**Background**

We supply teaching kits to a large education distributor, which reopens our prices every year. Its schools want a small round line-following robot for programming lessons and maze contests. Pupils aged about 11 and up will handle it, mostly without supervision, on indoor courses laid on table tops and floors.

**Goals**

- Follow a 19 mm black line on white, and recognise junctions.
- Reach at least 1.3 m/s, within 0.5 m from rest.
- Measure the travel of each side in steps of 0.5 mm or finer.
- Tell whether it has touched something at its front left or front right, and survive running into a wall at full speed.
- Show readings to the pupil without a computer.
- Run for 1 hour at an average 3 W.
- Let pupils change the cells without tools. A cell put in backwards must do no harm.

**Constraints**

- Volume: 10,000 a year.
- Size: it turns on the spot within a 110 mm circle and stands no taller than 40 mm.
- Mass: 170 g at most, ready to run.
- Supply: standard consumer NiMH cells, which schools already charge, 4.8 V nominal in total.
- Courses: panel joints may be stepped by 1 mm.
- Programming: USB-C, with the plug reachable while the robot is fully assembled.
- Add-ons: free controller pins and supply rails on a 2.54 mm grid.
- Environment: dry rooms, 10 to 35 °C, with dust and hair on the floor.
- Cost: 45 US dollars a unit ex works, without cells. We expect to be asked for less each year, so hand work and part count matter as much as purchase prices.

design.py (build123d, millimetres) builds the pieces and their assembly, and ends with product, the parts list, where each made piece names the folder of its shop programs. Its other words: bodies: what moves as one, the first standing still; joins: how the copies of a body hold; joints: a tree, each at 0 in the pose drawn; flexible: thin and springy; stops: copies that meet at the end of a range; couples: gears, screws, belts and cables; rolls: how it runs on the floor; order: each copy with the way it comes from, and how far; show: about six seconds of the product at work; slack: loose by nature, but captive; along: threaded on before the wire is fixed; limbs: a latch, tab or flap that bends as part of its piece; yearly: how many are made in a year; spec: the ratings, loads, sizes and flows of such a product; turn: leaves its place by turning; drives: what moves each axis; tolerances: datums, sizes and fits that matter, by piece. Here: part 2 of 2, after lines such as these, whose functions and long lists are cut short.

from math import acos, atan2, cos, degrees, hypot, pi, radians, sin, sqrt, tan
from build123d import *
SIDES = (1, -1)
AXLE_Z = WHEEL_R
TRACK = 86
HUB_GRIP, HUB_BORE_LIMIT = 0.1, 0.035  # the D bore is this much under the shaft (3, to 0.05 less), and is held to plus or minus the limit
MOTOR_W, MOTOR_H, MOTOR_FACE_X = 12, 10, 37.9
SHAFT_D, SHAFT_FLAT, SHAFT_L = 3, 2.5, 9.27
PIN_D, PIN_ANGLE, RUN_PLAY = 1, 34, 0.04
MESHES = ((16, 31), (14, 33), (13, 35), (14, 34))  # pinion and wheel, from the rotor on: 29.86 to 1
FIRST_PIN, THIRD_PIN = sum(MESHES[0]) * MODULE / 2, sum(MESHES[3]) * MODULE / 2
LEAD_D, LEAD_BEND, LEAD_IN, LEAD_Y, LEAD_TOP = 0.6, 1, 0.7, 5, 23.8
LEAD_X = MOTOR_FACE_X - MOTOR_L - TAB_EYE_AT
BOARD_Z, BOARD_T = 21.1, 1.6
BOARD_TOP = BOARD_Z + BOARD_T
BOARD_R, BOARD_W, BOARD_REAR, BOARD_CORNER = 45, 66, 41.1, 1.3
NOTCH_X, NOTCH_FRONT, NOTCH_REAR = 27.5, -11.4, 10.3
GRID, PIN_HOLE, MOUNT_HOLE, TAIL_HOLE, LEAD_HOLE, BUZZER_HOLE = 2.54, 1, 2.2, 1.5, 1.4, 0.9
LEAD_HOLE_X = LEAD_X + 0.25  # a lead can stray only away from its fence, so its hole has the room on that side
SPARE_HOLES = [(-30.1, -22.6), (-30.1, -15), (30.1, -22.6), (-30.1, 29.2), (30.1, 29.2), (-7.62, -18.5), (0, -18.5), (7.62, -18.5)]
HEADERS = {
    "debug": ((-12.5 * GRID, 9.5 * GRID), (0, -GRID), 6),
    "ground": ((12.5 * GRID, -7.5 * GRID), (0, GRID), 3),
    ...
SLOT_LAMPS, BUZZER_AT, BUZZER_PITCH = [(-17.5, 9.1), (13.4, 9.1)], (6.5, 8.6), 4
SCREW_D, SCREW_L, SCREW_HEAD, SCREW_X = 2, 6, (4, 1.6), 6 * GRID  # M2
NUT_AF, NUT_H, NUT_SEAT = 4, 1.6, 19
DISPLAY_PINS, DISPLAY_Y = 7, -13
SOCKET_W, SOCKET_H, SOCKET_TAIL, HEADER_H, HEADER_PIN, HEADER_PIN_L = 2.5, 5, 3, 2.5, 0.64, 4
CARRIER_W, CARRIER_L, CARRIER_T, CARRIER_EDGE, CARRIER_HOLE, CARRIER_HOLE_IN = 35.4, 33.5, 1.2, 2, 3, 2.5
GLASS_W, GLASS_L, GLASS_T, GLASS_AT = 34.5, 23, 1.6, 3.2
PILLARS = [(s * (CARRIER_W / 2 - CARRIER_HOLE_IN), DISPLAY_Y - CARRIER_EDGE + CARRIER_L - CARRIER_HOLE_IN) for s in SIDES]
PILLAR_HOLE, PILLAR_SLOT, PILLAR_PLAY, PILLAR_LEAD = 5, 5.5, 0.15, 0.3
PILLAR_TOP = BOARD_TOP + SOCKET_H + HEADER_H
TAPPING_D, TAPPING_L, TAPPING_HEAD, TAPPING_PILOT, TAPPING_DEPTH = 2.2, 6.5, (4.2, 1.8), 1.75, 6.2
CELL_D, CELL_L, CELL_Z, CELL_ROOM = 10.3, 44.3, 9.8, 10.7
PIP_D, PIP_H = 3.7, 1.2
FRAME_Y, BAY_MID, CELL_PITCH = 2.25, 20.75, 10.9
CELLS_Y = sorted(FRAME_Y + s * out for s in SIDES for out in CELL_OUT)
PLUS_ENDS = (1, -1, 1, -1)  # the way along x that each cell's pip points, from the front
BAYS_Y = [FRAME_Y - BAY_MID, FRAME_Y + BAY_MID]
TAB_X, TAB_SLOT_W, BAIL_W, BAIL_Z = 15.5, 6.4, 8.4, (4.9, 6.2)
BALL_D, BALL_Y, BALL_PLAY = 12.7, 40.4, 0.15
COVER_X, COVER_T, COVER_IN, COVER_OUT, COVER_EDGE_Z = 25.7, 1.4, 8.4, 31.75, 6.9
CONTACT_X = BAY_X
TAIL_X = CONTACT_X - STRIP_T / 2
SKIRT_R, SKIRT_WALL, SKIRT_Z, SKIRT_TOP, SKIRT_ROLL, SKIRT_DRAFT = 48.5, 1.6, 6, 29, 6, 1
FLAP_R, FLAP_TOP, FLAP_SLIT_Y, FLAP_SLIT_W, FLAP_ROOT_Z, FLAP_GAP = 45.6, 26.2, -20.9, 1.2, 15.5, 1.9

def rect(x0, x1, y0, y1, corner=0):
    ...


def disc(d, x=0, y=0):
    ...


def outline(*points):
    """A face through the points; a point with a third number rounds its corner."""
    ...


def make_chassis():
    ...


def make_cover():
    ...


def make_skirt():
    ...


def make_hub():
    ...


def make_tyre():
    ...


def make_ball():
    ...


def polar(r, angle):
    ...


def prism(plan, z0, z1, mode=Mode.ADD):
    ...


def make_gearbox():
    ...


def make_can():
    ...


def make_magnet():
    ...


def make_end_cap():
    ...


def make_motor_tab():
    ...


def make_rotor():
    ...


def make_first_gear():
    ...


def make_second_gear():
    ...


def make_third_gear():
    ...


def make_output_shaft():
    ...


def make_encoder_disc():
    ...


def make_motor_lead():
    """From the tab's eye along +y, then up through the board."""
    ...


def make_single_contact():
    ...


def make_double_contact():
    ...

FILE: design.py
def make_cell():
    with BuildPart() as cell:
        prism(disc(CELL_D), 0, CELL_L - PIP_H)
        fillet(cell.edges().filter_by(GeomType.CIRCLE), 0.5)
        prism(disc(PIP_D), CELL_L - PIP_H, CELL_L)
    return cell.part


# ---------------------------------------------------------------- board, display and fasteners

SCREWS = [(s * SCREW_X, y) for y in BAYS_Y for s in SIDES]
TAILS = [(-TAIL_X, y) for y in CELLS_Y] + [(TAIL_X, y) for y in BAYS_Y]
LEADS = [(s * LEAD_HOLE_X, t * LEAD_Y) for s in SIDES for t in SIDES]
DISPLAY_X = [(k - (DISPLAY_PINS - 1) / 2) * GRID for k in range(DISPLAY_PINS)]


def board_plan():
    with BuildSketch() as plan:
        Circle(BOARD_R)
        add(rect(-BOARD_W / 2, BOARD_W / 2, -BOARD_R - 1, BOARD_REAR), mode=Mode.INTERSECT)
        for s in SIDES:
            add(rect(s * NOTCH_X, s * BOARD_R, NOTCH_FRONT, NOTCH_REAR), mode=Mode.SUBTRACT)
        fillet(plan.vertices().filter_by(lambda v: abs(v.X) > NOTCH_X + 1 or v.Y > BOARD_REAR - 1), BOARD_CORNER)
        fillet(plan.vertices().filter_by(lambda v: abs(abs(v.X) - NOTCH_X) < 0.01), 0.5)
    return plan.sketch


def make_board():
    pins = [(x + k * dx, y + k * dy) for (x, y), (dx, dy), count in HEADERS.values() for k in range(count)] + [(x, DISPLAY_Y) for x in DISPLAY_X]
    buzzer = [(BUZZER_AT[0] + k * BUZZER_PITCH, BUZZER_AT[1]) for k in range(2)]
    with BuildPart() as board:
        with BuildSketch():
            add(board_plan())
            for places, d in ((SCREWS + SPARE_HOLES, MOUNT_HOLE), (pins, PIN_HOLE), (TAILS, TAIL_HOLE), (LEADS, LEAD_HOLE), (buzzer, BUZZER_HOLE), (PILLARS[1:], PILLAR_HOLE)):
                with Locations(*places):
                    Circle(d / 2, mode=Mode.SUBTRACT)
            with Locations(PILLARS[0]):
                SlotOverall(PILLAR_SLOT, PILLAR_HOLE, mode=Mode.SUBTRACT)
        extrude(amount=BOARD_T)
    return board.part


def pin_row(w, t):
    with BuildSketch() as row:
        with GridLocations(GRID, 0, DISPLAY_PINS, 1):
            Rectangle(w, t)
    return row.sketch


def make_display_socket():
    with BuildPart() as socket:
        prism(rect(-DISPLAY_PINS * GRID / 2, DISPLAY_PINS * GRID / 2, -SOCKET_W / 2, SOCKET_W / 2), 0, SOCKET_H)
        extrude(pin_row(0.8, 0.5), amount=-SOCKET_TAIL)
        extrude(Pos(0, 0, SOCKET_H) * pin_row(HEADER_PIN - 0.04, HEADER_PIN - 0.04), amount=-HEADER_PIN_L - 0.3, mode=Mode.SUBTRACT)
        extrude(Pos(0, 0, SOCKET_H) * pin_row(1.4, 1.4), amount=-0.4, taper=45, mode=Mode.SUBTRACT)
    return socket.part


def make_display_carrier():
    """The module's board and its header; z = 0 is the top of the socket."""
    with BuildPart() as carrier:
        with BuildSketch(Plane.XY.offset(HEADER_H)):
            with Locations((0, CARRIER_L / 2 - CARRIER_EDGE)):
                RectangleRounded(CARRIER_W, CARRIER_L, 1.5)
                with GridLocations(CARRIER_W - 2 * CARRIER_HOLE_IN, CARRIER_L - 2 * CARRIER_HOLE_IN, 2, 2):
                    Circle(CARRIER_HOLE / 2, mode=Mode.SUBTRACT)
        extrude(amount=CARRIER_T)
        prism(rect(-DISPLAY_PINS * GRID / 2, DISPLAY_PINS * GRID / 2, -SOCKET_W / 2, SOCKET_W / 2), 0, HEADER_H)
        extrude(Pos(0, 0, -HEADER_PIN_L) * pin_row(HEADER_PIN, HEADER_PIN), amount=HEADER_PIN_L + HEADER_H + CARRIER_T + 1)
    return carrier.part


def make_display_glass():
    with BuildPart() as glass:
        z = HEADER_H + CARRIER_T
        prism(rect(-GLASS_W / 2, GLASS_W / 2, GLASS_AT, GLASS_AT + GLASS_L), z, z + GLASS_T / 2)
        prism(rect(-GLASS_W / 2, GLASS_W / 2, GLASS_AT, GLASS_AT + GLASS_L - 4), z + GLASS_T / 2, z + GLASS_T)
    return glass.part


def pan_head_screw(d, length, head, point):
    """head: its diameter and height; point: the tip's diameter and length."""
    with BuildPart() as screw:
        revolve(Plane.XZ * outline((0, -length), (point[0] / 2, -length), (d / 2, point[1] - length), (d / 2, 0), (head[0] / 2, 0), (head[0] / 2, head[1], 0.9), (0, head[1])), Axis.Z)
        for plan in (rect(-1.1, 1.1, -0.25, 0.25), rect(-0.25, 0.25, -1.1, 1.1)):
            prism(plan, head[1], head[1] - 1, Mode.SUBTRACT)
    return screw.part


def make_screw():
    return pan_head_screw(SCREW_D, SCREW_L, SCREW_HEAD, (1.5, 0.25))


def make_display_screw():
    return pan_head_screw(TAPPING_D, TAPPING_L, TAPPING_HEAD, (0.4, 1.75))


def make_nut():
    with BuildPart() as nut:
        with BuildSketch():
            RegularPolygon(NUT_AF / 2, 6, major_radius=False)
            Circle(SCREW_D / 2, mode=Mode.SUBTRACT)
        extrude(amount=NUT_H)
    return nut.part


# Left and right are the same pieces, turned half round the upright axis
TURNS = [Rot(0, 0, 0), Rot(0, 0, 180)]
ON_AXLE = lambda x: [turn * Location(Plane((x, 0, AXLE_Z), x_dir=(0, 1, 0), z_dir=(1, 0, 0))) for turn in TURNS]
MOTORS, WHEELS = ON_AXLE(MOTOR_FACE_X), ON_AXLE(TRACK / 2)
FIRST_GEARS = [motor * Pos(*polar(FIRST_PIN, PIN_ANGLE)) for motor in MOTORS]
THIRD_GEARS = [motor * Pos(*polar(-THIRD_PIN, PIN_ANGLE)) for motor in MOTORS]

if __name__ == "__main__":
    cover, hub, tyre, cell, screw, nut = make_cover(), make_hub(), make_tyre(), make_cell(), make_screw(), make_nut()
    gearbox, can, magnet, end_cap, tab, rotor = make_gearbox(), make_can(), make_magnet(), make_end_cap(), make_motor_tab(), make_rotor()
    first, second, third, output = make_first_gear(), make_second_gear(), make_third_gear(), make_output_shaft()
    encoder_disc, lead, single, double = make_encoder_disc(), make_motor_lead(), make_single_contact(), make_double_contact()
    display_screw = make_display_screw()
    assembly = Compound(children=[
        Location((0, 0, 0)) * make_chassis(),  # Chassis-1
        Location((0, 0, 0)) * make_skirt(),  # Bumper skirt-1
        *[Pos(0, FRAME_Y, 0) * turn * cover for turn in TURNS],  # Battery cover
        Location((0, BALL_Y, BALL_D / 2)) * make_ball(),  # Caster ball-1
        *[place * hub for place in WHEELS],  # Wheel hub
        *[place * tyre for place in WHEELS],  # Tyre
        *[place * gearbox for place in MOTORS],  # Gearbox frame
        *[place * can for place in MOTORS],  # Motor can
        *[place * turn * magnet for place in MOTORS for turn in TURNS],  # Motor magnet
        *[place * end_cap for place in MOTORS],  # Motor end cap
        *[place * turn * tab for place in MOTORS for turn in TURNS],  # Motor terminal
        *[place * rotor for place in MOTORS],  # Motor rotor
        *[place * first for place in FIRST_GEARS],  # First gear
        *[place * second for place in MOTORS],  # Second gear
        *[place * third for place in THIRD_GEARS],  # Third gear
        *[place * output for place in MOTORS],  # Output shaft
        *[place * encoder_disc for place in MOTORS],  # Encoder disc
        *[side * Pos(LEAD_X, 0, AXLE_Z) * turn * lead for side in TURNS for turn in TURNS],  # Motor lead
        Location((0, 0, BOARD_Z)) * make_board(),  # Main board-1
        *[Pos(x, y, BOARD_TOP) * screw for x, y in SCREWS],  # Board screw
        *[Pos(x, y, NUT_SEAT - NUT_H) * nut for x, y in SCREWS],  # Board nut
        *[Pos(-CONTACT_X, y, 0) * single for y in CELLS_Y],  # Single contact
        *[Pos(CONTACT_X, y, 0) * TURNS[1] * double for y in BAYS_Y],  # Double contact
        *[Pos(0, y, CELL_Z) * Rot(0, 90 * plus, 0) * Pos(0, 0, -CELL_L / 2) * cell for y, plus in zip(CELLS_Y, PLUS_ENDS)],  # Cell
        Location((0, DISPLAY_Y, BOARD_TOP)) * make_display_socket(),  # Display socket-1
        Location((0, DISPLAY_Y, BOARD_TOP + SOCKET_H)) * make_display_carrier(),  # Display module-1
        Location((0, DISPLAY_Y, BOARD_TOP + SOCKET_H)) * make_display_glass(),  # Display glass-1
        *[Pos(x, y, PILLAR_TOP + CARRIER_T) * display_screw for x, y in PILLARS],  # Display screw
    ])

GEARMOTOR = "micro metal gear motor N20 with 30:1 spur gearbox, 6 V medium power, 0.67 A stall, extended rear shaft"
DISPLAY = "OLED display module 1.3 inch, 128 x 64, SPI, 3.3 V 20 mA"
WHITE = "#e4e3df plastic"
HANDS = (("left", 1), ("right", 2))
TRAIN = (("wheel", "Output shaft"), ("third gear", "Third gear"), ("second gear", "Second gear"), ("first gear", "First gear"), ("rotor", "Motor rotor"))
AXES = {"wheel": WHEELS, "third gear": THIRD_GEARS, "second gear": MOTORS, "first gear": FIRST_GEARS, "rotor": MOTORS}
RIDERS = {"wheel": ["Wheel hub", "Tyre"], "rotor": ["Encoder disc"]}
FLAP_SWING = 2.2  # degrees until a flap lies on the board's edge
FLAP_ROOT = (sqrt((SKIRT_R - SKIRT_WALL / 2) ** 2 - FLAP_SLIT_Y ** 2), FLAP_SLIT_Y - FLAP_SLIT_W / 2)


def copies(name, count):
    return [f"{name}-{n}" for n in range(1, count + 1)]


def drive_steps(n):
    """A gearmotor gets its wheel, its encoder disc and its leads before it goes into the channel, so that no pressing loads a soldered joint."""
    s = SIDES[n - 1]
    unit = [f"{name}-{n}" for name in ("Gearbox frame", "Motor can", "Motor end cap", *(piece for _, piece in TRAIN))]
    unit += [f"{name}-{k}" for name in ("Motor magnet", "Motor terminal") for k in (2 * n - 1, 2 * n)]
    return [{"put": unit},
            {"group": f"wheel {n}", "steps": [{"put": [f"Wheel hub-{n}"]}, {"put": [f"Tyre-{n}"], "from": [s, 0, 0], "travel": 10}]},
            {"put": [f"@wheel {n}"], "from": [s, 0, 0], "travel": 15},
            {"put": [f"Encoder disc-{n}"], "from": [-s, 0, 0], "travel": 6},
            {"put": [f"Motor lead-{2 * n - 1}"], "from": [0, s, 0], "travel": 6},
            {"put": [f"Motor lead-{2 * n}"], "from": [0, -s, 0], "travel": 6}]


product = {
    "name": "Line-following robot",
    "yearly": 10000,
    "pieces": {
        "Chassis": {"folder": "chassis", "material": "ABS", "finish": WHITE},
        "Bumper skirt": {"folder": "bumper_skirt", "material": "ABS", "finish": WHITE},
        "Battery cover": {"folder": "battery_cover", "material": "ABS", "finish": WHITE},
        "Wheel hub": {"folder": "wheel_hub", "material": "ABS", "finish": "white plastic"},
        "Tyre": {"folder": "tyre", "material": "silicone", "finish": "black rubber"},
        "Single contact": {"folder": "single_contact", "material": "spring steel", "finish": "nickel", "flexible": True},
        "Double contact": {"folder": "double_contact", "material": "spring steel", "finish": "nickel", "flexible": True},
        "Motor lead": {"folder": "motor_lead", "material": "copper", "finish": "tin"},
        "Main board": {"folder": "main_board", "material": "FR4", "finish": "black plastic"},  # black solder mask
        "Caster ball": {"bought": "acetal ball 1/2 inch", "material": "acetal (POM)", "finish": "white plastic", "grams": 1.5},
        "Gearbox frame": {"bought": GEARMOTOR, "material": "brass", "finish": "brass", "grams": 2.3},
        "Motor can": {"bought": GEARMOTOR, "material": "steel", "finish": "zinc steel", "grams": 2},
        "Motor magnet": {"bought": GEARMOTOR, "material": "ferrite", "finish": "dark grey plastic", "grams": 0.6},
        "Motor end cap": {"bought": GEARMOTOR, "material": "PA6", "finish": "black plastic", "grams": 0.2},
        "Motor terminal": {"bought": GEARMOTOR, "material": "brass", "finish": "tin", "grams": 0.004},
        "Motor rotor": {"bought": GEARMOTOR, "material": "steel", "finish": "copper", "grams": 2.4},
        "First gear": {"bought": GEARMOTOR, "material": "steel", "finish": "steel", "grams": 0.2},
        "Second gear": {"bought": GEARMOTOR, "material": "steel", "finish": "steel", "grams": 0.2},
        "Third gear": {"bought": GEARMOTOR, "material": "steel", "finish": "steel", "grams": 0.2},
        "Output shaft": {"bought": GEARMOTOR, "material": "steel", "finish": "steel", "grams": 0.8},
        "Encoder disc": {"bought": "magnetic encoder disc 7.65 x 2, six poles, 12 counts a turn", "material": "bonded ferrite", "finish": "dark grey plastic", "grams": 0.3},
        "Board screw": {"bought": "ISO7045 M2x6"},
        "Board nut": {"bought": "ISO4032 M2"},
        "Display screw": {"bought": "TAPPING 2.2x6.5"},
        "Cell": {"bought": "CELL AAA NiMH 1.2 V 0.8 Ah", "material": "steel", "finish": "#7fc31c plastic", "grams": 12},
        "Display socket": {"bought": "pin header, female 1x7, 2.54 mm pitch, 5 mm high", "material": "PBT-GF30", "finish": "black plastic", "grams": 0.5},
        "Display module": {"bought": DISPLAY, "material": "FR4", "finish": "black plastic", "grams": 3.6},
        "Display glass": {"bought": DISPLAY, "material": "glass", "finish": "#10141c plastic", "grams": 2.8},
    },
    "bodies": {
        "frame": ["Chassis-1"],
        "caster": ["Caster ball-1"],
        **{f"{hand} {stage}": [f"{name}-{n}" for name in (piece, *RIDERS.get(stage, []))] for hand, n in HANDS for stage, piece in TRAIN},
    },
    "joins": [
        ["Bumper skirt-1", "Chassis-1", "snap"],
        ["Caster ball-1", "Chassis-1", "snap"],  # it snaps past the lips and then turns freely behind them
        *[[cover, "Chassis-1", "snap"] for cover in copies("Battery cover", 2)],
        *[[f"Wheel hub-{n}", f"Output shaft-{n}", "press"] for _, n in HANDS],
        *[[f"Tyre-{n}", f"Wheel hub-{n}", "press"] for _, n in HANDS],  # stretched over the rim's ridge
        *[[f"Encoder disc-{n}", f"Motor rotor-{n}", "press"] for _, n in HANDS],
        *[[lead, terminal, "solder"] for lead, terminal in zip(copies("Motor lead", 4), copies("Motor terminal", 4))],
        *[[part, "Main board-1", "solder"] for part in [*copies("Motor lead", 4), *copies("Single contact", 4), *copies("Double contact", 2), "Display socket-1"]],
        ["Display module-1", "Display socket-1", "press"],  # plugged into sprung contacts
    ],
    "joints": [
        *[{"name": f"{hand} {stage}", "type": "hinge", "on": "frame", "moves": f"{hand} {stage}", "at": list(AXES[stage][n - 1].position), "axis": [1, 0, 0]}
          for hand, n in HANDS for stage, _ in TRAIN],
        {"name": "caster", "type": "ball", "on": "frame", "moves": "caster", "at": [0, BALL_Y, BALL_D / 2], "axis": [1, 0, 0], "slack": True},
    ],
    "couples": [
        {"follows": f"{hand} {fast[0]}", "drive": f"{hand} {slow[0]}", "ratio": -wheel / pinion, "between": [f"{fast[1]}-{n}", f"{slow[1]}-{n}"]}
        for hand, n in HANDS for slow, fast, (pinion, wheel) in zip(TRAIN, TRAIN[1:], MESHES[::-1])
    ],
    # Stall is 32 mN m at the wheel at the rated 6 V (37 on the 8 V rail, behind bridge and fuse), and a quarter of it may last; 900 rpm on the 8 V rail is 1.5 m/s
    "drives": [{"joint": f"{hand} wheel", "by": [f"Motor can-{n}", f"Output shaft-{n}"], "rated": 0.008, "peak": 0.032, "speed": 5400} for hand, n in HANDS],
    "rolls": {"along": [0, -1, 0], "wheels": [[f"{hand} wheel", f"Tyre-{n}"] for hand, n in HANDS]},
    "limbs": [
        {"name": f"{hand} bumper", "of": "Bumper skirt-1", "box": [[min(0, s * SKIRT_R), -SKIRT_R - 1, 0], [max(0, s * SKIRT_R), FLAP_ROOT[1], FLAP_TOP + 0.05]],
         "at": [s * FLAP_ROOT[0], FLAP_ROOT[1], SKIRT_Z], "axis": [0, 0, -s], "range": [0, FLAP_SWING]}
        for (hand, _), s in zip(HANDS, SIDES)
    ],
    "stops": [{"joint": f"{hand} bumper", "at": FLAP_SWING, "between": [f"{hand} bumper", "Main board-1"]} for hand, _ in HANDS],
    # Electrics. There is no loose wire: contacts, motor leads and the display's socket are soldered into the main board.
    #   Cell rail    four NiMH cells in series, 4.8 V behind 0.45 ohm, about 1 A running and 3 A at most: contacts, 2 A resettable fuse, reverse guard, power switch
    #   Motor rail   step-up converter from the cell rail, 8 V to 0.9 A. It draws 2.5 A at most, so two stalled motors get 6 V and 1.3 A, and the cell rail
    #                keeps 3.6 V. Under 3.5 V a supervisor stops converter and bridges, before the logic is short. A suppressor diode takes what braking sends back
    #   Logic rail   step-down converter from the cell rail or from USB-C, 3.3 V, 0.2 A
    #   Lamp rail    linear regulator from the same two sources, 3.6 V, 0.3 A, to the six colour lamps
    #   Motors       a DRV8838 bridge each (1.8 A against 0.8 A at stall), through two motor leads; the bridge brakes by shorting the winding.
    #                A 0.25 A resettable fuse in one lead cuts a held motor off within seconds
    #   Encoders     a disc on each rotor, under two Hall latches on the board, 3.3 V, to the controller
    #   Sensors      five line and two bump sensors on timed inputs; gyro, accelerometer and compass on I2C; the cell rail on an ADC input
    #   Display      SPI and 3.3 V through the display socket
    #   Stop         the power button turns the power switch off, which takes the motor rail away
    "order": [
        {"put": ["Chassis-1"]},
        {"group": "left drive", "steps": drive_steps(1)},
        {"put": ["@left drive"], "from": [0, 0, 1], "travel": 20},
        {"group": "right drive", "steps": drive_steps(2)},
        {"put": ["@right drive"], "from": [0, 0, 1], "travel": 20},
        {"group": "controller", "steps": [{"put": ["Main board-1"]}, {"put": ["Display socket-1"], "from": [0, 0, 1], "travel": 8}]},
        {"put": ["@controller"], "from": [0, 0, 1], "travel": 15},
        {"put": copies("Board nut", 4), "from": [0, 0, -1], "travel": 20},
        {"put": copies("Board screw", 4), "from": [0, 0, 1], "travel": 12},
        {"put": copies("Single contact", 4), "from": [0, 0, -1], "travel": 25},
        {"put": copies("Double contact", 2), "from": [0, 0, -1], "travel": 25},
        {"put": ["Caster ball-1"], "from": [0, 0, -1], "travel": 15},
        {"put": ["Bumper skirt-1"], "from": [0, 0, 1], "travel": 35},
        {"put": ["Display module-1", "Display glass-1"], "from": [0, 0, 1], "travel": 12},
        {"put": copies("Display screw", 2), "from": [0, 0, 1], "travel": 10},
        {"put": copies("Cell", 4), "from": [0, 0, -1], "travel": 16},
        *[{"put": [f"Battery cover-{n}"], "turn": {"at": [0, FRAME_Y + s * COVER_OUT, BAIL_Z[1]], "axis": [s, 0, 0], "angle": 35}, "path": [[0, -s * 1.5, -1.5], [0, 0, -15]]}
          for n, s in zip((1, 2), SIDES)],
    ],
    "show": [
        {"light": True, "seconds": 0.4},
        {"move": {"roll": 220, "caster.turn": degrees(440 / BALL_D)}, "seconds": 1.5},
        {"move": {"left bumper": FLAP_SWING}, "seconds": 0.3},
        {"move": {"left bumper": 0, "roll": 120, "caster.turn": degrees(240 / BALL_D)}, "seconds": 1},
        {"move": {"roll": 220, "caster.turn": degrees(440 / BALL_D)}, "seconds": 1},
        {"move": {"right bumper": FLAP_SWING}, "seconds": 0.3},
        {"move": {"right bumper": 0, "roll": 0, "caster.turn": 0}, "seconds": 1.6},
    ],
    "tolerances": {"Wheel hub": {"features": [{"at": [0, 0, 0], "d": SHAFT_D - HUB_GRIP, "size": [-HUB_BORE_LIMIT, HUB_BORE_LIMIT]}]}},
    "spec": {"size": [96, 97, 36], "grams": 148, "volts": 4.8, "watts": 3, "run_hours": 1},  # 100 g, and four cells of 12 g; power and run time are estimates
}
